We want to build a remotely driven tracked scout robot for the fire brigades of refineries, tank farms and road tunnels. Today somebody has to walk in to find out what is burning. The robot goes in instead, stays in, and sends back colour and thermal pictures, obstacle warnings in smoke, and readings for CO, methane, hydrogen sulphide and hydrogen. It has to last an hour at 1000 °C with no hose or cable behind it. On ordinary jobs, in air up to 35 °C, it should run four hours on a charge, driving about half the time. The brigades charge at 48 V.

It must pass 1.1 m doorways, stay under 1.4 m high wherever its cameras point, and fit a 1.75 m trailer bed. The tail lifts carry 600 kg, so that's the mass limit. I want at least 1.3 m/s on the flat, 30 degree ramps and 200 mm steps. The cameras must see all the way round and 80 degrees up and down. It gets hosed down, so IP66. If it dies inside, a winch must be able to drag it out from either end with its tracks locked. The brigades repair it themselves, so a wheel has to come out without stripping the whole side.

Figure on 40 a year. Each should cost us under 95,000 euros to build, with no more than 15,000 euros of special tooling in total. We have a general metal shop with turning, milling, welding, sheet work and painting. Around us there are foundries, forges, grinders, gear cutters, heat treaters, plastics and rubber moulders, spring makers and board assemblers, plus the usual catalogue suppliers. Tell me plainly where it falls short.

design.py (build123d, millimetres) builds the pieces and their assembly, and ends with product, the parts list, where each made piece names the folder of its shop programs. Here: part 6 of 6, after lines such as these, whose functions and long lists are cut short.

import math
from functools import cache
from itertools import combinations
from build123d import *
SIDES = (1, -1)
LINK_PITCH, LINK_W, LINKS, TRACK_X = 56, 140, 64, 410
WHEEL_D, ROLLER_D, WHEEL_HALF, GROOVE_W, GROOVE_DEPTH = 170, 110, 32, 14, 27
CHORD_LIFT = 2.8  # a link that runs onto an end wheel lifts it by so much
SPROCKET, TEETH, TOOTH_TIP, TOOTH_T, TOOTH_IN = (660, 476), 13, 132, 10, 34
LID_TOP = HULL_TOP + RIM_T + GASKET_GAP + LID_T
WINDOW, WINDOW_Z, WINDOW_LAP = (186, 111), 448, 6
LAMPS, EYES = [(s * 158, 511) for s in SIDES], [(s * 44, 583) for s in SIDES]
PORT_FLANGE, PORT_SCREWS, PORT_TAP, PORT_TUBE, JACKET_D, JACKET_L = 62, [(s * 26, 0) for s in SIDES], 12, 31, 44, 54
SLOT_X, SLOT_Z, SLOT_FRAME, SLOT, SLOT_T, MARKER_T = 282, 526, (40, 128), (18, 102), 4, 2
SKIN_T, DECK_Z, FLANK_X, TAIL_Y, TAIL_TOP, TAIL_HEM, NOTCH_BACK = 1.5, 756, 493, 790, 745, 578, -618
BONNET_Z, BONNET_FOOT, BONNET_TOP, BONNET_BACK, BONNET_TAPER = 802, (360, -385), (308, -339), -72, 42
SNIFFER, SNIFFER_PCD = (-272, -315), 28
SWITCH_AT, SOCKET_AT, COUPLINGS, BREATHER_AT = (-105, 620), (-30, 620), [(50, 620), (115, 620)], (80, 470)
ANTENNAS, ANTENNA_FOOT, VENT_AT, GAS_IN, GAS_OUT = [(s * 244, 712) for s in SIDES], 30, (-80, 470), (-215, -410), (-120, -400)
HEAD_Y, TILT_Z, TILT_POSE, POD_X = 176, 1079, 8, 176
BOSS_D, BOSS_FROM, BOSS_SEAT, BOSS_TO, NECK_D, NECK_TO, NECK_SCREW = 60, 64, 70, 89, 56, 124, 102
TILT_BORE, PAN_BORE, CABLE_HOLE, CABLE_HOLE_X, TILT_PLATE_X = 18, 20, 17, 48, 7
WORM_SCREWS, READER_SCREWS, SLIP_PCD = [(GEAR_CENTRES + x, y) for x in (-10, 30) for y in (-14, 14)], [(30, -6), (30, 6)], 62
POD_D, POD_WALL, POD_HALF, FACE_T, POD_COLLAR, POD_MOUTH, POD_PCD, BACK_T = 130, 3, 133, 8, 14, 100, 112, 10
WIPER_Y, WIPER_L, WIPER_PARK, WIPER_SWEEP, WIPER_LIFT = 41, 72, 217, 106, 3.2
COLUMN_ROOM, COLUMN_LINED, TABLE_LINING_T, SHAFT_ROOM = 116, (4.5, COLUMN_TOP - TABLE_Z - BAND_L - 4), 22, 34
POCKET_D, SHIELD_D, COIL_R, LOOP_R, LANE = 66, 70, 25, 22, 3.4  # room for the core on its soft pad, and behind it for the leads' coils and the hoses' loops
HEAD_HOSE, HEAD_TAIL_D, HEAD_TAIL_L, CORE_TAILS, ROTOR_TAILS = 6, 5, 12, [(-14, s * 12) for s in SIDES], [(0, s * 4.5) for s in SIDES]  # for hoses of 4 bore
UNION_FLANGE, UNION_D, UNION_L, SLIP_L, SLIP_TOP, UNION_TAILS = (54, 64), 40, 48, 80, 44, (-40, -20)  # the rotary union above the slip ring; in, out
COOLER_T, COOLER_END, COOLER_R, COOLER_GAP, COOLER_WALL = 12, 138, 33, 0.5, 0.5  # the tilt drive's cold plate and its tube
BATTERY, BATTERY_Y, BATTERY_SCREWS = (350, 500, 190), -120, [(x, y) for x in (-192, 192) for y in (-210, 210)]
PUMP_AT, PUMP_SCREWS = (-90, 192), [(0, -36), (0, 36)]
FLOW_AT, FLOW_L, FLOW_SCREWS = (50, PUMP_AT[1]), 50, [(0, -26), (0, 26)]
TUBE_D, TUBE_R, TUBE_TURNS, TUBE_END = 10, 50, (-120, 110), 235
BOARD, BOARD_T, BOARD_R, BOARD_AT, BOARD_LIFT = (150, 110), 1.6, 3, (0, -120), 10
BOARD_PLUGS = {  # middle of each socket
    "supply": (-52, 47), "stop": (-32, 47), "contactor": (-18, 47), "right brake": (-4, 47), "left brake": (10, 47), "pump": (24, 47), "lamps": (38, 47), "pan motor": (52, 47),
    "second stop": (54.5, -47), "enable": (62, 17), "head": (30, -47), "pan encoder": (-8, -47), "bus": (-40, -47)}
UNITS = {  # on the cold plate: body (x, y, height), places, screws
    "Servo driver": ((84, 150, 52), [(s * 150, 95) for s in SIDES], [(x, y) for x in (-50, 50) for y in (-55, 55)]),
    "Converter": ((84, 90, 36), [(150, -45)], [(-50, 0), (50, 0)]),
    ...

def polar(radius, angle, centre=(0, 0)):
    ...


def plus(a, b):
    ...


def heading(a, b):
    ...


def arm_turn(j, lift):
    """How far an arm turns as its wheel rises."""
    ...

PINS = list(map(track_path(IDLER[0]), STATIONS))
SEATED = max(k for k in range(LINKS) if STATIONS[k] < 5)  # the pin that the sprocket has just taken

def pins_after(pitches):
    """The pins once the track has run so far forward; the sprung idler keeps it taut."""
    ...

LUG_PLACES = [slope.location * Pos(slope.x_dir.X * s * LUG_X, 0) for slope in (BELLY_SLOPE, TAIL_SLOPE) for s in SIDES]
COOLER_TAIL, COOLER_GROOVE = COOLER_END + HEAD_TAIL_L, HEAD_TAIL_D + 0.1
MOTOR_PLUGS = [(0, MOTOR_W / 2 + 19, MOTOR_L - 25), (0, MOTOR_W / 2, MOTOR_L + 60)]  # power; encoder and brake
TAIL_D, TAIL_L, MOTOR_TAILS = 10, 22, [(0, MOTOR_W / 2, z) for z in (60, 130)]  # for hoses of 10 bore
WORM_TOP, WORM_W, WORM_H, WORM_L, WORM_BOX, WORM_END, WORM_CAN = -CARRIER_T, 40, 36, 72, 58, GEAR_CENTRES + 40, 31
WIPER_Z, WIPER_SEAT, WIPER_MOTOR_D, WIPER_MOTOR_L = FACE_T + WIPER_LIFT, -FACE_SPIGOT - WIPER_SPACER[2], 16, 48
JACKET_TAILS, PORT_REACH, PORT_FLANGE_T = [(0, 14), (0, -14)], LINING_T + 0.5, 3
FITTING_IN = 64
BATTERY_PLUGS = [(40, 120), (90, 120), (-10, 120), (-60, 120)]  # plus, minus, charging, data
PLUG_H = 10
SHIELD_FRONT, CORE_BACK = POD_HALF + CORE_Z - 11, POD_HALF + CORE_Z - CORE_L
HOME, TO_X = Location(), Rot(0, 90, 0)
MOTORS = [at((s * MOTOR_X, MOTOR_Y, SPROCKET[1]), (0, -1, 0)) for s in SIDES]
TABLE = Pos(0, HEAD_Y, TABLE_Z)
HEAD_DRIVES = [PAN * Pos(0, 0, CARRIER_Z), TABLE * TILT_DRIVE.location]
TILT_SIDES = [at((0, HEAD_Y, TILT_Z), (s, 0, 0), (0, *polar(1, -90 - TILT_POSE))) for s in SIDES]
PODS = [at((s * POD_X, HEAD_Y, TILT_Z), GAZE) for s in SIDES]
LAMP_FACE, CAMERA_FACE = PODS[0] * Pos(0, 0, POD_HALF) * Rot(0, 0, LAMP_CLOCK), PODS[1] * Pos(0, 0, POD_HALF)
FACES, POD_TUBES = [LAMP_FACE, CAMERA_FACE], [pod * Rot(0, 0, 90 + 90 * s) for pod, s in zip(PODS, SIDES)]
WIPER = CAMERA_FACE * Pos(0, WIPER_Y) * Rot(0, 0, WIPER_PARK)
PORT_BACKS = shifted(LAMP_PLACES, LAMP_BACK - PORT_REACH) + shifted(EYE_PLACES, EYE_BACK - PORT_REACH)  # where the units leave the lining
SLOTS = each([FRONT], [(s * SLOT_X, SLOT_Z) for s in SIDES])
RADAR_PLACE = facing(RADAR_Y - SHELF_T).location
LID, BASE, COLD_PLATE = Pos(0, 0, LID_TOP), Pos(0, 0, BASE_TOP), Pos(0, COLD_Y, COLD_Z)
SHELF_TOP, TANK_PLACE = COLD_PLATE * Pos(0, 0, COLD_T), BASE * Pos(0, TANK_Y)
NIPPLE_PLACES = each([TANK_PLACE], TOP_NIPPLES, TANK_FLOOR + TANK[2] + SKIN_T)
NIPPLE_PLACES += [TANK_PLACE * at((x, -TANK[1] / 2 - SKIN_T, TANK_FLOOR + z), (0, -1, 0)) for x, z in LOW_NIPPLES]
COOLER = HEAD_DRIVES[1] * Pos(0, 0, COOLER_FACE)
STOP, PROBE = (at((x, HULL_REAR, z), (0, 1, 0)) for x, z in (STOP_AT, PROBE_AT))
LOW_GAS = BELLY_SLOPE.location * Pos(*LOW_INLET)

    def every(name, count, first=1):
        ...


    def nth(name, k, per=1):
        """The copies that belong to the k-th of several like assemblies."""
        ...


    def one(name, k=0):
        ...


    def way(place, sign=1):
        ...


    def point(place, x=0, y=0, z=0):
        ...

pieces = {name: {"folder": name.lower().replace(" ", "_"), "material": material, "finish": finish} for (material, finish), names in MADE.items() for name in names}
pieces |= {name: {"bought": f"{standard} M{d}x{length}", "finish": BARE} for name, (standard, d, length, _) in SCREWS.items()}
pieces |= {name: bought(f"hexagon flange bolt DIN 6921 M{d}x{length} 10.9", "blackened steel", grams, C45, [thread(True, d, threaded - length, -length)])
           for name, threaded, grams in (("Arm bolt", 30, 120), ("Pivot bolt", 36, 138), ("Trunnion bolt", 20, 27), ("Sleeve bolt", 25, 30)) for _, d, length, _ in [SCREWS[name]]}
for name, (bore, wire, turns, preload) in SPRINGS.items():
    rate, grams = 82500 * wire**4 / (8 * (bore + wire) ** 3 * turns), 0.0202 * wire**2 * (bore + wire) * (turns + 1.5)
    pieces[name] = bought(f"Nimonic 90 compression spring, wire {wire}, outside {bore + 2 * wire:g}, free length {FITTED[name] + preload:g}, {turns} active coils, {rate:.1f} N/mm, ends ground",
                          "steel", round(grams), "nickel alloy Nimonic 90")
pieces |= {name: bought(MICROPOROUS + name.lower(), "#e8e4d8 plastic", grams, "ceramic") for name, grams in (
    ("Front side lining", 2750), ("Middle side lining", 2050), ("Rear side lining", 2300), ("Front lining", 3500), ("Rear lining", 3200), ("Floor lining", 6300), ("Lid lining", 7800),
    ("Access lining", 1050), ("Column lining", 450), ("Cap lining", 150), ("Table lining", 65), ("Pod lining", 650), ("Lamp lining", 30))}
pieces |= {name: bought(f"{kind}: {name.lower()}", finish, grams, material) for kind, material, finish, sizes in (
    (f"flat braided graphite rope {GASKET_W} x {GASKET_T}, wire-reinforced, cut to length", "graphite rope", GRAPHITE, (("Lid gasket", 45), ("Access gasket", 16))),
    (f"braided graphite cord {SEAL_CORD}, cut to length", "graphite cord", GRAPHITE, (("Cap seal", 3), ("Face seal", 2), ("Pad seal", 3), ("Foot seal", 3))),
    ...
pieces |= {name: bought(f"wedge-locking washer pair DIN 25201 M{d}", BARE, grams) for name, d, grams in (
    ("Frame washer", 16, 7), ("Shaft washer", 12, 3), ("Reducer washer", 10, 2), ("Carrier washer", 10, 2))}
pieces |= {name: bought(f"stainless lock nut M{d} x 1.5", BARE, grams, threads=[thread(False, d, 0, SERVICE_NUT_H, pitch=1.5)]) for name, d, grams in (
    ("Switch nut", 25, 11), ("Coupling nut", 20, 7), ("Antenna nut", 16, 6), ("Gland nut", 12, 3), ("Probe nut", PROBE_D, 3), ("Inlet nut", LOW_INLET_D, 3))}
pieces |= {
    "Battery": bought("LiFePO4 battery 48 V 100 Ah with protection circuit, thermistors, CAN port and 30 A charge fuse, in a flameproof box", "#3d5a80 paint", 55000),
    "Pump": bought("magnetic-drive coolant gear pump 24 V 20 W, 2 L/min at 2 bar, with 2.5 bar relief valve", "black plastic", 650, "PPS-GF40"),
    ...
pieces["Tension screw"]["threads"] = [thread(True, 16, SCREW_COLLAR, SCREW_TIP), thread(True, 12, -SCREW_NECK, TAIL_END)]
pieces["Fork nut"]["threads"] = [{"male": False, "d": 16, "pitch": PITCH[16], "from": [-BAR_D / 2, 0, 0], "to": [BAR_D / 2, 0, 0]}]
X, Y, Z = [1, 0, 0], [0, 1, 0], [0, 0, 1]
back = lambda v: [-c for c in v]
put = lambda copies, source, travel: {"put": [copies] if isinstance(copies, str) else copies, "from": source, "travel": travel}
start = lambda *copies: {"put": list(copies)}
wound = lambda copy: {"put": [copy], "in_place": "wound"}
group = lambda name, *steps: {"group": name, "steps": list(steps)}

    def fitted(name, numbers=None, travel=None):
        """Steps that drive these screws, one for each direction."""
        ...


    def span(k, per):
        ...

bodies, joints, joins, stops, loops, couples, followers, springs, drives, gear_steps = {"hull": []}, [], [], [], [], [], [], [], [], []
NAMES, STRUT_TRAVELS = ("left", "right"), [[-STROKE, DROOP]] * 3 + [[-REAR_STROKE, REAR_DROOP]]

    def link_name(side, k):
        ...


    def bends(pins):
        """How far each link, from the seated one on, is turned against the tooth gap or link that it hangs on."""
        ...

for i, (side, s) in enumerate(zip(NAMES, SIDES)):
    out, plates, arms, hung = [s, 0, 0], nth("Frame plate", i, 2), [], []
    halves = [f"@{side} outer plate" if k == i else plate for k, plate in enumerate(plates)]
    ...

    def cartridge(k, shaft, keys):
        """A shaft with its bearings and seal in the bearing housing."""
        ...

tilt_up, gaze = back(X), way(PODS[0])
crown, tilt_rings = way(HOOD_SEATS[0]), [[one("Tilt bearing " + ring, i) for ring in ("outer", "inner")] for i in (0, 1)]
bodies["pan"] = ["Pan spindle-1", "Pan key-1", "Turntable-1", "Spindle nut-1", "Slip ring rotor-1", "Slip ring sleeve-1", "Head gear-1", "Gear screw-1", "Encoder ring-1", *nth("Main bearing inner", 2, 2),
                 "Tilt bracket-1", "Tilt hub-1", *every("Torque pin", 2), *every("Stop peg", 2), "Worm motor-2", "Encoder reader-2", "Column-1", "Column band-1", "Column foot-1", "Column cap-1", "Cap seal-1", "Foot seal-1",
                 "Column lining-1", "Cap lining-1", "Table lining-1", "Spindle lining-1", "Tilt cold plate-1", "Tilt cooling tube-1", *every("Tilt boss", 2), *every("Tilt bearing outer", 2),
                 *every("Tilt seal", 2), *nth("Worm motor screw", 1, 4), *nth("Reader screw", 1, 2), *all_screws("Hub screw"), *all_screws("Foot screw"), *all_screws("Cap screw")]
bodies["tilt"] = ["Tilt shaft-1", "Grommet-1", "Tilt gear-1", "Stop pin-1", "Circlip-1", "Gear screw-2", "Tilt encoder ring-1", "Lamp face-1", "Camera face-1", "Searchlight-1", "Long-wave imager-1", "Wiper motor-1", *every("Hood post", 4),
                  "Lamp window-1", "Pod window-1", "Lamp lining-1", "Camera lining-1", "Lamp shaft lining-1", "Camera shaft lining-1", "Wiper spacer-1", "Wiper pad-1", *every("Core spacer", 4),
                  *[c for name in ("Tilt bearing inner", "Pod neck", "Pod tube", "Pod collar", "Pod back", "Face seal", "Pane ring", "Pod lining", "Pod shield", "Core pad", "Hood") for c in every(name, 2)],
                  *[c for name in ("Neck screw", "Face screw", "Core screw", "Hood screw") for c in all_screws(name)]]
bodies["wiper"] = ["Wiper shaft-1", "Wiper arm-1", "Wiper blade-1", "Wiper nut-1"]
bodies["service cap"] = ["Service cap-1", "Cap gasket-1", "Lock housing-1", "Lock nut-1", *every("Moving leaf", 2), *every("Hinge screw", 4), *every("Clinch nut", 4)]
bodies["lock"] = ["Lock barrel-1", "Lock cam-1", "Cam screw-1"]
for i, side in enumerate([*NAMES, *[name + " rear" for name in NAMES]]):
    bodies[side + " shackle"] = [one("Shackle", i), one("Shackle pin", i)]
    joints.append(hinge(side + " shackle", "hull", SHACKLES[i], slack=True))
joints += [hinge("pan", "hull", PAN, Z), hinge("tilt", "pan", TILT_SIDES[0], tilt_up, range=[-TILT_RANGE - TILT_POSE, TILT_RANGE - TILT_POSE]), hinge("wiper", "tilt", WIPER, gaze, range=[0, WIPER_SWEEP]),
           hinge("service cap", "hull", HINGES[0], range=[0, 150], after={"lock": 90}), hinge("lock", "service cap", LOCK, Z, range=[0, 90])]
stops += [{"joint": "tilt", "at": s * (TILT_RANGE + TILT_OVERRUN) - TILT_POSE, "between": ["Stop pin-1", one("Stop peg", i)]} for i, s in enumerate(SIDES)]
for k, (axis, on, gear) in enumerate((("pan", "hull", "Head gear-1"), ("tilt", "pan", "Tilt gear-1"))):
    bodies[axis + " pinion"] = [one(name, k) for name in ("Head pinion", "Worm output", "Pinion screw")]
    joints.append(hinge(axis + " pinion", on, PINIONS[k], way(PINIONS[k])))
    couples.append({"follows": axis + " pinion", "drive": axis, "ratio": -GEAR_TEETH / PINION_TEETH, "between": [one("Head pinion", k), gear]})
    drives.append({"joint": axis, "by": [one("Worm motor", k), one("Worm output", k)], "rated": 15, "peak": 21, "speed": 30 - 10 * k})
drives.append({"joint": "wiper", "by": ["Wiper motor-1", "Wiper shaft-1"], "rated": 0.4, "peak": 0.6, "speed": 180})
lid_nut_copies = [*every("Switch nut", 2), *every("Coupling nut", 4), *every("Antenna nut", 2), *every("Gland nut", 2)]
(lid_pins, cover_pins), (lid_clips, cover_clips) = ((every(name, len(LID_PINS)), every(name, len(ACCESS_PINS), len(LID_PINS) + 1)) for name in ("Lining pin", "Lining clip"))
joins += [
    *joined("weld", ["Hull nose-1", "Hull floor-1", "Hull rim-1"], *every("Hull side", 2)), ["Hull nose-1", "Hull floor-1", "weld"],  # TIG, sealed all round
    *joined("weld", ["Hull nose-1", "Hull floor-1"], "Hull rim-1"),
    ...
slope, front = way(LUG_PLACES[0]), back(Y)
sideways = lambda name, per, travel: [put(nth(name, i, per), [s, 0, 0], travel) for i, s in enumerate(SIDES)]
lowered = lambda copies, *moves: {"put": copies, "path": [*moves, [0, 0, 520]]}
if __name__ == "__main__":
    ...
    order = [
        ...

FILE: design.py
        group("electronics", start("Cold plate-1"), put("Cooling tube-1", back(Z), 15), put([c for name, (_, places, _) in UNITS.items() for c in every(name, len(places))], Z, 10),
              *fitted("Unit screw"), put(every("Board spacer", 4), Z, 10), put("Control board-1", Z, 10), *fitted("Board screw")),
        put("@electronics", Z, 270), *fitted("Post screw"),
        group("radar", start("Radar shelf-1"), put("Radar-1", front, 10), *fitted("Radar screw")), lowered(["@radar"], [0, 0, 30], [0, 105, 0]), *fitted("Shelf screw"),
        *[step for k, lug in enumerate(LUG_PLACES) for step in (group(f"lug {k + 1}", start(one("Lug base", k)), put(one("Tow lug", k), way(lug), 10)), put(f"@lug {k + 1}", way(lug), 10))], *fitted("Lug bolt"),
        *[step for k, s in enumerate(SIDES * 2) for step in (put(one("Shackle", k), way(LUG_PLACES[k]), 40), put(one("Shackle pin", k), [-s, 0, 0], 50))],
        *gear_steps,
        *cartridge(2, "Pan spindle-1", ["Pan key-1"]),
        group("tilt bracket", start("Tilt bracket-1"), put(every("Stop peg", 2), back(X), 10)),
        *[group(f"head motor {k + 1}", start(plate), put([one("Worm motor", k), one("Worm output", k)], way(HEAD_DRIVES[k], -1), 35), *fitted("Worm motor screw", span(k, 4)),
                put(one("Encoder reader", k), way(HEAD_DRIVES[k]), 15), *fitted("Reader screw", span(k, 2)), put(one("Head pinion", k), way(HEAD_DRIVES[k]), 30), *fitted("Pinion screw", [k]))
          for k, plate in enumerate(("Pan carrier-1", "@tilt bracket"))],
        group("lid", start("Lid-1"), put([*every("Access nut", 12), *lid_nut_copies], back(Z), 10), put(["Housing pad-1", *every("Deck bracket", 2)], Z, 10), put(every("Rib", 2, 9), Z, 15),
              put("Box wall-1", Z, 10), put("Box wall-2", Z, 10), put(lid_pins, back(Z), 10), put("Lid lining-1", back(Z), 60), put("Lid felt-1", back(Z), 45), put(lid_clips, back(Z), 10),
              put(["Main switch-1", "Charge socket-1", "Breather-1", "Hull vent-1", "Lid gland-1", "Gas outlet-1", *every("Coolant coupling", 2), *every("Antenna", 2)], Z, 95),
              put("Pad seal-3", Z, 10), put("@cartridge 3", Z, 140), *fitted("Housing bolt", span(2, 6)),
              put("Head gear-1", back(Z), 45), *fitted("Gear screw", [0]), put("Encoder ring-1", back(Z), 15), put(every("Carrier post", 4), back(Z), 65),
              put("@head motor 1", back(Z), 45), put(every("Carrier washer", 4), back(Z), 10), *fitted("Carrier screw"),
              put("Spindle lining-1", Z, 230), put("Slip ring sleeve-1", back(Z), 55), put(["Slip ring stator-1", "Slip ring rotor-1"], back(Z), 70), *fitted("Slip ring screw")),
        put("Lid gasket-1", Z, 10), put(every("Gasket stop", 30), Z, 10), put("@lid", Z, 210), *fitted("Lid screw"),
        group("access cover", start("Access cover-1"), put(every("Cover handle", 2), Z, 10), put(cover_pins, back(Z), 10), put("Access lining-1", back(Z), 60), put("Access felt-1", back(Z), 45), put(cover_clips, back(Z), 10)),
        put("Access gasket-1", Z, 10), put(every("Gasket stop", 12, 31), Z, 10), put("@access cover", Z, 60), *fitted("Access screw"),
        group("cap", start("Service cap-1"), put(every("Clinch nut", 4), back(Z), 5), put("Cap gasket-1", back(Z), 5), put(["Lock housing-1", "Lock barrel-1"], Z, 25), put("Lock nut-1", back(Z), 20),
              *[put([one("Fixed leaf", i), one("Moving leaf", i)], Z, 10) for i in (0, 1)], *fitted("Hinge screw", span(0, 4))),
        group("shell", start("Deck-1"), put([*every("Deck nut", 10), *every("Clinch nut", 4, 5)], back(Z), 10), put(every("Bonnet post", 4), Z, 10), put("Brow-1", front, 20),
              put("Left flank-1", X, 20), put("Right flank-1", back(X), 20), put(["Left chin-1", "Right chin-1"], front, 20), put(every("Reflector", 2), front, 10),
              put("@cap", Z, 30), *fitted("Hinge screw", span(1, 4)), put("Lock cam-1", back(Z), 20), *fitted("Cam screw")),
        put("@shell", Z, 480), *fitted("Skirt screw"), *fitted("Deck screw"),
        group("bonnet", start("Bonnet-1"), put(every("Clinch nut", 3, 9), back(Z), 10), put("Gas inlet-1", Z, 20), *fitted("Sniffer screw")), put("@bonnet", Z, 50), *fitted("Bonnet screw"),
        group("turntable", start("Turntable-1"), put(every("Torque pin", 2), Z, 10)), put("@turntable", Z, 70), put("Spindle nut-1", Z, 20), put("Table lining-1", Z, 30), put("Foot seal-1", Z, 25),
        group("tilt gear", start("Tilt gear-1"), put("Stop pin-1", X, 55), put("Tilt encoder ring-1", X, 40)),
        group("tilt cooler", start("Tilt cold plate-1"), put("Tilt cooling tube-1", X, 10)),
        group("tilt drive", start("@head motor 2"), put("Tilt hub-1", X, 10), put("@tilt cooler", X, 40), *fitted("Hub screw"), put("@tilt gear", back(X), 60), put("Circlip-1", X, 8)),
        group("column", start("Column-1"), put("Column foot-1", back(Z), 12), put("Column lining-1", Z, 290), put("Column band-1", Z, 10), *sideways("Tilt boss", 1, 35),
              put("@tilt drive", back(Z), 260), put("Tilt shaft-1", back(X), 220), *fitted("Gear screw", [1]), put("Grommet-1", way(TILT_SIDES[1] * TO_X), 10),
              *[step for i, s in enumerate(SIDES) for step in (put(tilt_rings[i], [s, 0, 0], 60), put(one("Tilt seal", i), [s, 0, 0], 50))],
              put("Lamp shaft lining-1", X, 110), put("Camera shaft lining-1", back(X), 80)),
        put("@column", Z, 60), *fitted("Foot screw"), put("Cap lining-1", Z, 55),
        group("column cap", start("Column cap-1"), wound("Cap seal-1")), put("@column cap", Z, 15), *fitted("Cap screw"),
        put("Left turret-1", X, 100), put("Right turret-1", back(X), 100), *fitted("Turret screw"),
        *[step for i, (s, kind, pane, core) in enumerate(zip(SIDES, ("Lamp", "Camera"), ("Lamp window-1", "Pod window-1"), ("Searchlight-1", "Long-wave imager-1"))) for step in (
            group(f"pod {i + 1}", start(one("Pod tube", i)), put(one("Pod lining", i), gaze, 270), put(one("Pod neck", i), [-s, 0, 0], 15), put(one("Pod collar", i), gaze, 20), put(one("Pod back", i), back(gaze), 10),
                  put(nth("Hood post", i, 2), crown, 10), put(one("Pod shield", i), gaze, 245), put(one("Core pad", i), gaze, 115)),
            put(f"@pod {i + 1}", [s, 0, 0], 50), *fitted("Neck screw", [i]),
            group(f"face {i + 1}", start(kind + " face-1"), put(pane, back(gaze), 25), put(one("Pane ring", i), back(gaze), 20), wound(one("Face seal", i)),
                  put(kind + " lining-1", back(gaze), 10), put(nth("Core spacer", i, 2), back(gaze), 15), put(core, back(gaze), 30), *fitted("Core screw", span(i, 2)),
                  *([put("Wiper spacer-1", back(gaze), 15), put(["Wiper motor-1", "Wiper shaft-1"], back(gaze), 70), put("Wiper pad-1", back(gaze), 70)] if i else [])),
            put(f"@face {i + 1}", gaze, 130), *fitted("Face screw", range(2, 8) if i else range(2)))],
        group("wiper", start("Wiper arm-1"), put("Wiper blade-1", back(gaze), 5)), put("@wiper", gaze, 10), put("Wiper nut-1", gaze, 10), put(every("Hood", 2), crown, 80), *fitted("Hood screw"),
    ]

    def cable(d, finish, *points, body="hull", first=None, last=None):
        """A run through points, each (x, y, z) or (body, (x, y, z)); it leaves and arrives along first and last."""
        stations = [p if isinstance(p[0], str) else (body, p) for p in points]
        spots = [Vector(*p) for _, p in stations]
        legs = [(b - a).normalized() for a, b in zip(spots, spots[1:])]
        ways = [Vector(first or legs[0]), *[(a + b).normalized() for a, b in zip(legs, legs[1:])], Vector(last or legs[-1])]
        return {"d": d, "finish": finish, "through": [[on, [round(v, 2) for v in p], [round(v, 3) for v in w]] for (on, _), p, w in zip(stations, spots, ways)]}

    def plug(name, k=0, row=1, y=0):
        """A socket on top of a unit on the cold plate."""
        (w, _, h), places, _ = UNITS[name]
        return point(SHELF_TOP, places[k][0] + row * w / 4, places[k][1] + y, h + PLUG_H)

    def socket(name, x=0):
        return point(SHELF_TOP * Pos(*BOARD_AT), BOARD_PLUGS[name][0] + x, BOARD_PLUGS[name][1], BOARD_LIFT + BOARD_T)

    def arch(d, finish, a, b, high, *via, last=None):
        """Up from a, over at a height, and down onto b, or on through further points."""
        far = via[0] if via else b
        return cable(d, finish, a, [(a[0] + far[0]) / 2, (a[1] + far[1]) / 2, high], *via, b, first=Z, last=last or back(Z))

    def bow(foot, top, far, r=48):
        """A service loop on the way up to the lid, lying out as far as this y."""
        s, low, high, x = math.copysign(1, far - foot[1]), foot[2] + r, top[2] - r, (foot[0] + top[0]) / 2
        turn = far - s * (high - low) / 2
        return [(foot[0], foot[1] + s * r, low), (x, turn, low), (x, far, (low + high) / 2), (x, turn, high), (top[0], top[1] + s * r, high), top]

    PLUS, MINUS, POWER, SIGNAL, HOSE = "red rubber", "black rubber", "orange rubber", "grey rubber", "blue rubber"
    POLES = [point(BASE * Pos(0, BATTERY_Y), x, BATTERY[1] / 2 + 30, z) for x, z in BATTERY_PLUGS]
    under_lid = lambda spot, x=0: [spot[0] + x, spot[1], LID_TOP - FITTING_IN]
    tank_return, tank_fill, tank_vent, tank_suction, tank_drain = (point(place, z=28) for place in NIPPLE_PLACES)
    lid_tail = lambda spot: [*spot, LID_TOP - FITTING_IN - TAIL_L]
    port_back = lambda k, x=0: point(PORT_BACKS[k], x, 0, -JACKET_L)  # left and right lamp, left and right camera
    port_tail = lambda k, low: point(PORT_BACKS[k], *JACKET_TAILS[low], -JACKET_L - TAIL_L)
    motor_tail = lambda i, k: point(MOTORS[i], *plus(MOTOR_TAILS[k], (0, TAIL_L, 0)))
    along_side = lambda s: [(s * 188, -412, 476), (s * 236, -366, 440), (s * 247, -300, 425), (s * 247, -100, 425), (s * 247, 70, 425)]
    tube_end = lambda s: point(COLD_PLATE, s * 3 * TUBE_R, TUBE_END, TUBE_D / 2)
    pump, flow, slip = BASE * Pos(*PUMP_AT), BASE * Pos(*FLOW_AT), HEAD_DRIVES[0]
    worm = lambda k, y=0: point(HEAD_DRIVES[k], WORM_END + WORM_L, y, WORM_TOP - WORM_H / 2)
    riser = lambda x, y, tail=0: [point(slip, x, y, SLIP_TOP + tail), point(slip, x, y, 150), point(TABLE, x, y, 10), point(TABLE, x, y, TABLE_LINING_T + 2)]
    union_tail = lambda k: point(slip, -UNION_D / 2 - TAIL_L, 0, UNION_TAILS[k])
    cooler_tail = lambda s: point(COOLER, COOLER_TAIL, -s * COOLER_R, HEAD_TAIL_D / 2)
    in_column = lambda *spots: [point(TABLE, *p) for p in spots]
    reader = lambda k: [point(HEAD_DRIVES[k], x, y, 8) for x, y in ((80, -42), (46, -22), (READER_SCREWS[0][0], -11))]
    shaft = lambda x, y, z: ("tilt", point(TILT_SIDES[1], x, y, z))
    # A lead's spare turns behind a core: some 300 lie in each pod, and 190 let the face come right out. The left pod is turned half round.
    spare = lambda k, z, rise, count: [point(POD_TUBES[k], 38, 3, z), *[point(POD_TUBES[k], *polar(COIL_R, 45 * (n + 1)), z + rise * n) for n in range(count)]]
    to_core = lambda k: [*spare(k, -2, -2, 11), point(POD_TUBES[k], -14, -20, -24), point(POD_TUBES[k], 3, -13, -16), point(POD_TUBES[k], 3, -3, 2), point(POD_TUBES[k], z=CORE_BACK)]
    # A hose's loop behind a core lets its tail come out of the pod's mouth.
    to_jacket = lambda k, s: [("tilt", point(POD_TUBES[k], x, s * y, z)) for x, y, z in (
        (POD_X - NECK_TO, LANE, 0), (40, LANE, 0), (23, 4.5, -6), (16, 6, -22), *[(x, 12, z - 54) for x, z in (polar(LOOP_R, -45 * n) for n in range(5))],
        (-15, 12, -18), (*CORE_TAILS[0], CORE_BACK - HEAD_TAIL_L))]
    # Rails and what hangs on them
    # 48 V, battery, 150 A rated and 300 A for seconds: 50 mm2 to the 200 A fuse and contactor, 25 mm2 to each servo driver (75 A, 150 A peak), 3 x 16 mm2 to each motor.
    # 48 V, 7 A: fuse 20 A, main switch, converter. The charge socket goes to the battery's own fuse and protection circuit.
    # 24 V, converter, 10 A: control board. Its bridges drive the pan and tilt motors (1.9 A at most) and the wiper (0.35 A); its switches drive the pump (0.9 A),
    #   the spot and marker lamps (0.5 A, fuse 1 A), the searchlight (0.9 A, behind the head's 2 A fuse), the contactor's coil (0.2 A) and both brakes (0.8 A each).
    #   The stop button's first contact feeds coil and brakes, its second the three bridges and the servo drivers' safe-torque-off inputs:
    #   pressed, it cuts all five drives and sets the brakes, while pump and radio stay on.
    # 12 V, converter, 6 A: computer, which feeds and reads the radio, gas module, radar, sensor module and three cameras over one fused cable each.
    #   The sensor module reads the fire probe, the coolant's temperature and flow, and the battery's thermistors and charge, from which the operator tells when to withdraw.
    # 5 V, control board, 0.5 A: controller and pan encoder. A second 5 V, behind the head's fuse: tilt encoder and wiper sensor, so that a burnt head leaves the robot driving.
    #   The motors' encoders are fed and read by their servo drivers.
    # CAN joins computer, control board, sensor module and servo drivers. All that reaches the head passes the slip ring, and is nickel-clad wire in mica and glass from there on.
    # Coolant, water with 25% glycol: tank bottom, flow sensor, pump, the hull's lamps and cameras, cold plate, rotary union, the head's camera, searchlight, tilt drive, union,
    #   both motors' jackets, tank top, and forward between the ice plates. Before a run a chiller flushes the tank at -8 C through the couplings, with the pump on, until the plates are frozen.
    #   The head's hoses are silicone in a glass braid. The breather is the tank's safety valve.
    # Gas samples: upper inlet to the four gas cells, low inlet to the vapour sensor, each through a stainless tube, then one outlet, with a flame arrester at each end; the bonnet's inlet slips over the standing tube. The hull breathes through its own vent.
    # What ends under the lid's rear has a service loop, and is joined with the lid 250 above the hull; the rest is reached through the access hatch.
    # Hose clamps, plugs and cable ties are not drawn
    cables = [
        cable(13, PLUS, POLES[0], (40, 199, 392), (40, 205, 440), (35, 150, 492), (42, -40, 525), (36, -105, 568), plug("Fuse", y=-8), first=Y, last=back(Z)),
        arch(13, PLUS, plug("Fuse", row=-1, y=-10), plug("Contactor", row=-1, y=-8), 585),
        *[arch(10, PLUS, plug("Contactor", row=s, y=7), plug("Servo driver", i, -s, -28), 605) for i, s in enumerate(SIDES)],
        *[cable(10, MINUS, plus(POLES[1], (s * 6, 0, 0)), (88 + s * 10, 191, 386), (80 + s * 20, 200, 425), (s * 75 + 10, 140, 505), (s * 110, 50, 580), plug("Servo driver", i, -s, 25), first=Y, last=back(Z)) for i, s in enumerate(SIDES)],
        arch(7, PLUS, plug("Fuse", row=-1, y=10), under_lid(SWITCH_AT, -5), 545, (-45, -70, 535), (-60, 170, 530), (-95, 420, 450), *bow((-98, 500, 400), under_lid(SWITCH_AT, -5), 718)[:-1], last=Z),
        cable(7, PLUS, *bow((-82, 500, 400), under_lid(SWITCH_AT, 5), 718)[::-1], (-78, 420, 450), (-45, 170, 515), (50, 40, 500), (70, -100, 540), plug("Converter", row=-1, y=12), first=back(Z), last=back(Z)),
        cable(5, MINUS, plug("Servo driver", 0, -1), (125, -110, 575), plug("Converter", row=1, y=12), first=Z, last=back(Z)),
        cable(11, POWER, *bow((-40, 480, 395), under_lid(SOCKET_AT), 712)[::-1], (-20, 280, 435), (-10, 205, 382), POLES[2], first=back(Z), last=back(Y)),
        *[step for i, s in enumerate(SIDES) for step in (
            cable(20, POWER, plug("Servo driver", i, s, 25), (s * 185, 55, 605), (s * 205, 180, 622), (s * 190, 272, 625), point(MOTORS[i], *MOTOR_PLUGS[0]), first=Z, last=back(Z)),
            arch(6, SIGNAL, plug("Servo driver", i, s), point(MOTORS[i], *plus(MOTOR_PLUGS[1], (s * 7, 0, 0))), 615, (s * 215, 200, 590)),
            arch(4, MINUS, socket(NAMES[i] + " brake"), point(MOTORS[i], *plus(MOTOR_PLUGS[1], (-s * 7, 0, 0))), 585, (s * 95, -20, 625), (s * 190, 130, 635)))],
        arch(6, POWER, plug("Converter", row=-1, y=-12), socket("supply"), 570),
        arch(5, POWER, plug("Converter", row=1, y=-12), plug("Computer", row=-1, y=12), 625),
        arch(4, MINUS, socket("contactor"), plug("Contactor", row=1, y=-8), 595),
        arch(5, "yellow rubber", socket("stop"), point(STOP, -4, 0, -FITTING_IN), 560, (-60, -60, 545), (-75, 170, 500), (-12, 600, 510), last=Y),
        arch(5, "yellow rubber", socket("second stop"), point(STOP, 4, 0, -FITTING_IN), 560, (75, -60, 555), (-15, 170, 490), (0, 600, 510), last=Y),
        *[arch(4, "yellow rubber", socket("enable", 2 * s), plug("Servo driver", i, s, -14), 615) for i, s in enumerate(SIDES)],
        arch(4, MINUS, socket("pump"), point(pump, -45, 0, 28), 540, (62, -80, 510), (55, 90, 495), (0, 180, 460), (-120, 202, 380), (-165, PUMP_AT[1], 305), last=X),
        arch(5, SIGNAL, socket("bus"), plug("Computer", row=1, y=-12), 560),
        arch(5, SIGNAL, plug("Computer", row=1, y=12), plug("Servo driver", 1, -1, -28), 570),
        arch(5, SIGNAL, plug("Servo driver", 1, 1), plug("Servo driver", 0, 1, -28), 640),
        arch(5, SIGNAL, plug("Computer", row=1), plug("Radio", row=-1), 600),
        arch(4, SIGNAL, plug("Computer", row=-1, y=-14), plug("Gas module", row=1), 570),
        arch(4, SIGNAL, plug("Computer", row=1, y=19), plug("Sensor module", row=-1, y=-5), 585),
        arch(4, SIGNAL, plug("Sensor module", row=-1, y=5), POLES[3], 528, (-28, 130, 480), (-55, 200, 410), last=back(Y)),
        arch(4, SIGNAL, plug("Sensor module", row=1, y=-5), point(flow, z=50), 545, (18, 150, 505), (15, 235, 420), (42, 215, 345)),
        arch(3, "green rubber", plug("Sensor module", row=1, y=5), point(PROBE, z=-FITTING_IN), 522, (6, 130, 476), (-2, 260, 440), (8, 560, 425), last=Y),
        *[arch(5, SIGNAL, plug("Computer", row=-1, y=-4 + 5 * s), port_back(2 + i), 610 + 8 * s, (s * 44, -430, EYES[0][1]), last=back(Y)) for i, s in enumerate(SIDES)],
        arch(5, SIGNAL, plug("Computer", row=1, y=-19), point(RADAR_PLACE, 0, WINDOW_Z + 40), 590, (-30, -400, 520), (0, -470, 490), last=back(Y)),
        *[step for i, s in enumerate(SIDES) for step in (
            arch(4, MINUS, socket("lamps", s), port_back(i), 560, (s * 105, -345, 520), (s * 156, -440, 511), last=back(Y)),
            cable(3, MINUS, port_back(i, s * 14), (s * 188, -478, 514), (s * 222, -505, 522), (s * 250, -526, SLOT_Z), (s * 268, -536, SLOT_Z), (s * SLOT_X, -575, SLOT_Z), point(SLOTS[i]), first=Y, last=back(Y)),
            arch(3, MINUS, plug("Radio", row=1, y=s * 10), under_lid(ANTENNAS[i]), 632, (s * 232, -60, 642), (s * 240, 250, 640), (s * 240, 500, 565),
                 (s * 240, 690, 555), (s * 205, 715, 560), (s * 160, 670, 565), (s * 160, 580, 575), (s * 195, 560, 590), (s * 228, 620, 600), (s * 242, 692, 612), last=Z))],
        cable(6, "stainless steel", plug("Gas module", row=-1, y=-8), (-195, -345, 590), *[(*GAS_IN, LID_TOP + z) for z in (-65, -50, 12, 17)], (-219, -403, 743), (-240, -372, 746), (-264, -334, 740),
              (*SNIFFER, DECK_Z), (*SNIFFER, BONNET_Z + SKIN_T - 14), first=Z, last=Z),
        cable(6, "white plastic", plug("Gas module", row=-1, y=8), (-150, -320, 585), (-125, -385, 590), lid_tail(GAS_OUT), first=Z, last=Z),
        cable(6, "stainless steel", point(LOW_GAS, z=-FITTING_IN - TAIL_L), (-35, -440, 378), (-85, -398, 432), (-97, -385, 500), (-115, -330, 562), plug("Gas module", y=-12),
              first=way(LOW_GAS, -1), last=back(Z)),
        arch(5, POWER, socket("pan motor"), worm(0), 575, (110, 20, 610), (190, 140, 590), last=back(X)),
        arch(4, SIGNAL, socket("pan encoder"), reader(0)[-1], 590, (60, -60, 625), *reader(0)[:-1], last=[-1, 1, 0]),
        arch(7, POWER, socket("head"), point(slip, 5, 0, WORM_TOP - SLIP_L), 570, (45, -100, 590), (35, 70, 550), (8, 148, 490), last=Z),

        arch(5, SIGNAL, plug("Computer", row=-1, y=19), point(slip, -5, 0, WORM_TOP - SLIP_L), 590, (-50, 60, 570), (-8, 148, 490), last=Z),
        # The tilt drive's lead has a loop, and is plugged in with the column held 80 above the turntable; the encoder is wired to that plug on the bench.
        cable(4, POWER, *riser(5.2, -2.2), *in_column((-2, -14, 58), (-10, -30, 88), (-22, -40, 99), (-32, -36, 73), (-26, -24, 38), (-6, -17, 28), (16, -8, 29)), worm(1), body="pan", last=Z),
        cable(3, SIGNAL, worm(1, -9), *[point(TABLE, *p) for p in ((17, -17, 32), (2, -23, 34), (-2, -32, 60), (-1, -42, 100))], *reader(1), body="pan", first=back(Z)),
        # The pods' leads hang in a bow, which gives them slack for the whole tilt.
        *[cable(4, finish, *riser(x, y), (-26 + 2 * x, HEAD_Y + 16 + y, 925), (-32 + x, HEAD_Y + 34 + y, 975), (-47, HEAD_Y + 12 + 2 * y, 1020), shaft(30, gate[0], CABLE_HOLE_X + gate[1] - 2 * s), shaft(12, gate[0], CABLE_HOLE_X + gate[1]),
                *[shaft(lane, 0, z) for z in (CABLE_HOLE_X + s * 14, CABLE_HOLE_X + s * 24, s * (NECK_TO - 10), s * NECK_TO)], *[("tilt", p) for p in ends], body="pan", last=gaze)
          for finish, x, y, s, gate, lane, *ends in (
              (SIGNAL, -5.2, -2.2, 1, (-2.2, -3.4), 4.4, *to_core(1)),
              (MINUS, -5.2, 2.2, 1, (-4.7, -1), -4.4, *spare(1, 3, 0.6, 9), point(PODS[1], 6, 30, 11), point(PODS[1], 1, 38, 21), point(WIPER, z=WIPER_SEAT - WIPER_MOTOR_L)),
              (POWER, 5.2, 2.2, -1, (3.2, 2.8), 4.4, *to_core(0)))],
        cable(15, HOSE, tank_suction, point(flow, FLOW_L / 2 + TAIL_L, 0, 28), first=back(Y), last=back(X)),
        cable(15, HOSE, point(flow, -FLOW_L / 2 - TAIL_L, 0, 28), point(pump, 65, 0, 28), first=back(X), last=back(X)),
        cable(15, HOSE, point(pump, 33, 0, 74), (-105, 195, 385), (-200, 170, 400), *along_side(-1)[::-1], port_tail(1, 1), first=Z, last=back(Y)),
        *[cable(15, HOSE, port_tail(i, 0), (s * 101, -411, 547), port_tail(2 + i, 1), first=Y, last=back(Y)) for i, s in enumerate(SIDES)],
        cable(15, HOSE, port_tail(3, 0), (0, -428, 604), port_tail(2, 0), first=Y, last=back(Y)),
        cable(15, HOSE, port_tail(0, 1), *along_side(1), (244, 118, 431), (198, 155, 448), tube_end(1), first=Y, last=back(Y)),
        cable(15, HOSE, tube_end(-1), (-138, 160, 485), (-105, HEAD_Y, 545), union_tail(0), first=Y, last=X),
        cable(HEAD_HOSE, HOSE, *riser(*ROTOR_TAILS[0], HEAD_TAIL_L), *in_column((-14, 26, 62), (-26, 42, 108), (-42, 16, 150)),
              shaft(32, 3, CABLE_HOLE_X - 3), shaft(13, 3, CABLE_HOLE_X - 2), *[shaft(0, LANE, CABLE_HOLE_X + z) for z in (16, 26)],
              *to_jacket(1, 1), body="pan", last=gaze),
        cable(HEAD_HOSE, HOSE, *to_jacket(1, -1)[::-1], shaft(-3, -1, CABLE_HOLE_X), *to_jacket(0, -1), first=back(gaze), last=gaze),
        cable(HEAD_HOSE, HOSE, *to_jacket(0, 1)[::-1], *[shaft(0, -LANE, CABLE_HOLE_X - z) for z in (26, 16)], shaft(13, -3, CABLE_HOLE_X + 2), shaft(32, -3, CABLE_HOLE_X + 2),
              *in_column((-42, -16, 150), (-34, -22, 118), (-40, 4, 90), (-26, 38, 66), (2, 47, 36), (20, 38, 42)), cooler_tail(1), body="pan", first=back(gaze), last=Z),
        cable(HEAD_HOSE, HOSE, cooler_tail(-1), *in_column((20, -38, 42), (2, -47, 36), (-14, -49, 62), (-14, -49, 100), (-13, -42, 116), (-10, -27, 123), (-7, -11, 116), (-5, -5, 100), (0, -4.5, 50)),
              *riser(*ROTOR_TAILS[1], HEAD_TAIL_L)[::-1], body="pan", first=back(Z)),
        cable(15, HOSE, union_tail(1), (-98, 228, 590), (-104, 300, 612), (-132, 356, 616), motor_tail(1, 1), first=back(X), last=back(Z)),
        cable(15, HOSE, motor_tail(1, 0), (-135, 440, 618), (135, 440, 618), motor_tail(0, 0), first=Z, last=back(Z)),
        cable(15, HOSE, motor_tail(0, 1), (130, 372, 615), (40, 380, 575), (-20, 460, 545), (-22, 560, 505), tank_return, first=Z, last=back(Z)),
        cable(15, HOSE, tank_fill, *bow(tank_fill, lid_tail(COUPLINGS[0]), 385), first=Z, last=Z),
        cable(15, HOSE, tank_drain, (172, 186, 330), (125, 215, 400), (95, 290, 425), (90, 480, 425), (85, 630, 428), (80, 682, 485), (95, 650, 550), lid_tail(COUPLINGS[1]), first=back(Y), last=Z),
        cable(15, HOSE, tank_vent, (40, 335, 482), *bow((80, 420, 434), lid_tail(BREATHER_AT), 610), first=Z, last=Z),
    ]

    def driven(side, pitches):
        """Sprocket, wheels and links after a track has run so far forward."""
        rounds = [("roller 1", ROLLER_D), ("roller 2", ROLLER_D), *[(name, WHEEL_D) for name in ("idler", "wheel 1", "wheel 2", "wheel 3", "wheel 4")]]
        pins, turns = pins_after(pitches), {f"{side} {name}": round(360 * pitches * LINK_PITCH / (math.pi * d), 1) for name, d in rounds}
        turns[side + " drive"] = round(heading(SPROCKET, pins[SEATED]) - heading(SPROCKET, PINS[SEATED]), 4)
        return turns | {link_name(side, k): round(new - old, 4) for k, (new, old) in enumerate(zip(bends(pins), bends(PINS)), SEATED)}

    def scanning(part):
        swing = lambda cycles: math.sin(2 * math.pi * cycles * part)
        return {"pan": round(75 * swing(1), 1), "tilt": round(30 * swing(1.5), 1), "wiper": round(WIPER_SWEEP * swing(1) ** 2, 1)}

    ticks = [k / 8 for k in range(1, 25)]
    legs = [driven("left", p) | driven("right", p) for p in ticks] + [driven("right", ticks[-1] - p) for p in ticks]
    given = {f"{side} arm {j + 1}": round(arm_turn(j, lift), 3) for side in NAMES for j, lift in enumerate((CHORD_LIFT, 0.8, 0.8, CHORD_LIFT))}
    show = [{"move": given | driven("left", 0) | driven("right", 0), "light": True, "seconds": 0.2},
            *[{"move": leg | scanning((k + 1) / len(legs)), "seconds": 0.12, "steady": True} for k, leg in enumerate(legs)]]

    product = {
        "name": "Heat-resistant tracked fire reconnaissance robot", "yearly": 40,
        "pieces": pieces, "bodies": bodies, "joins": joins, "joints": joints, "stops": stops, "loops": loops, "couples": couples, "followers": followers, "springs": springs,
        "drives": drives, "cables": cables, "order": order,
        "tools": [{"on": "Camera face-1", "at": point(CAMERA_FACE, z=FACE_T), "payload_kg": 0}],
        "show": show,
        "spec": {"size": [1550, 990, 1200], "grams": 600000, "volts": 48, "ip": 66, "run_hours": 4,
                 "flows": [{"of": "water", "bar": 2.5, "in": plus(tube_end(-1), (0, -3, 0)), "out": plus(tube_end(1), (0, -3, 0)), "bore": TUBE_D - 3},
                           {"of": "water", "bar": 2.5, "in": plus(cooler_tail(1), (0, 0, 3)), "out": plus(cooler_tail(-1), (0, 0, 3)), "bore": HEAD_TAIL_D - 1.5}]},
        "carries": [{"on": nth("Tow lug", k, 2), "newtons": 4200, "way": pull} for k, pull in enumerate((front, Y))],  # dragged out on locked tracks
    }
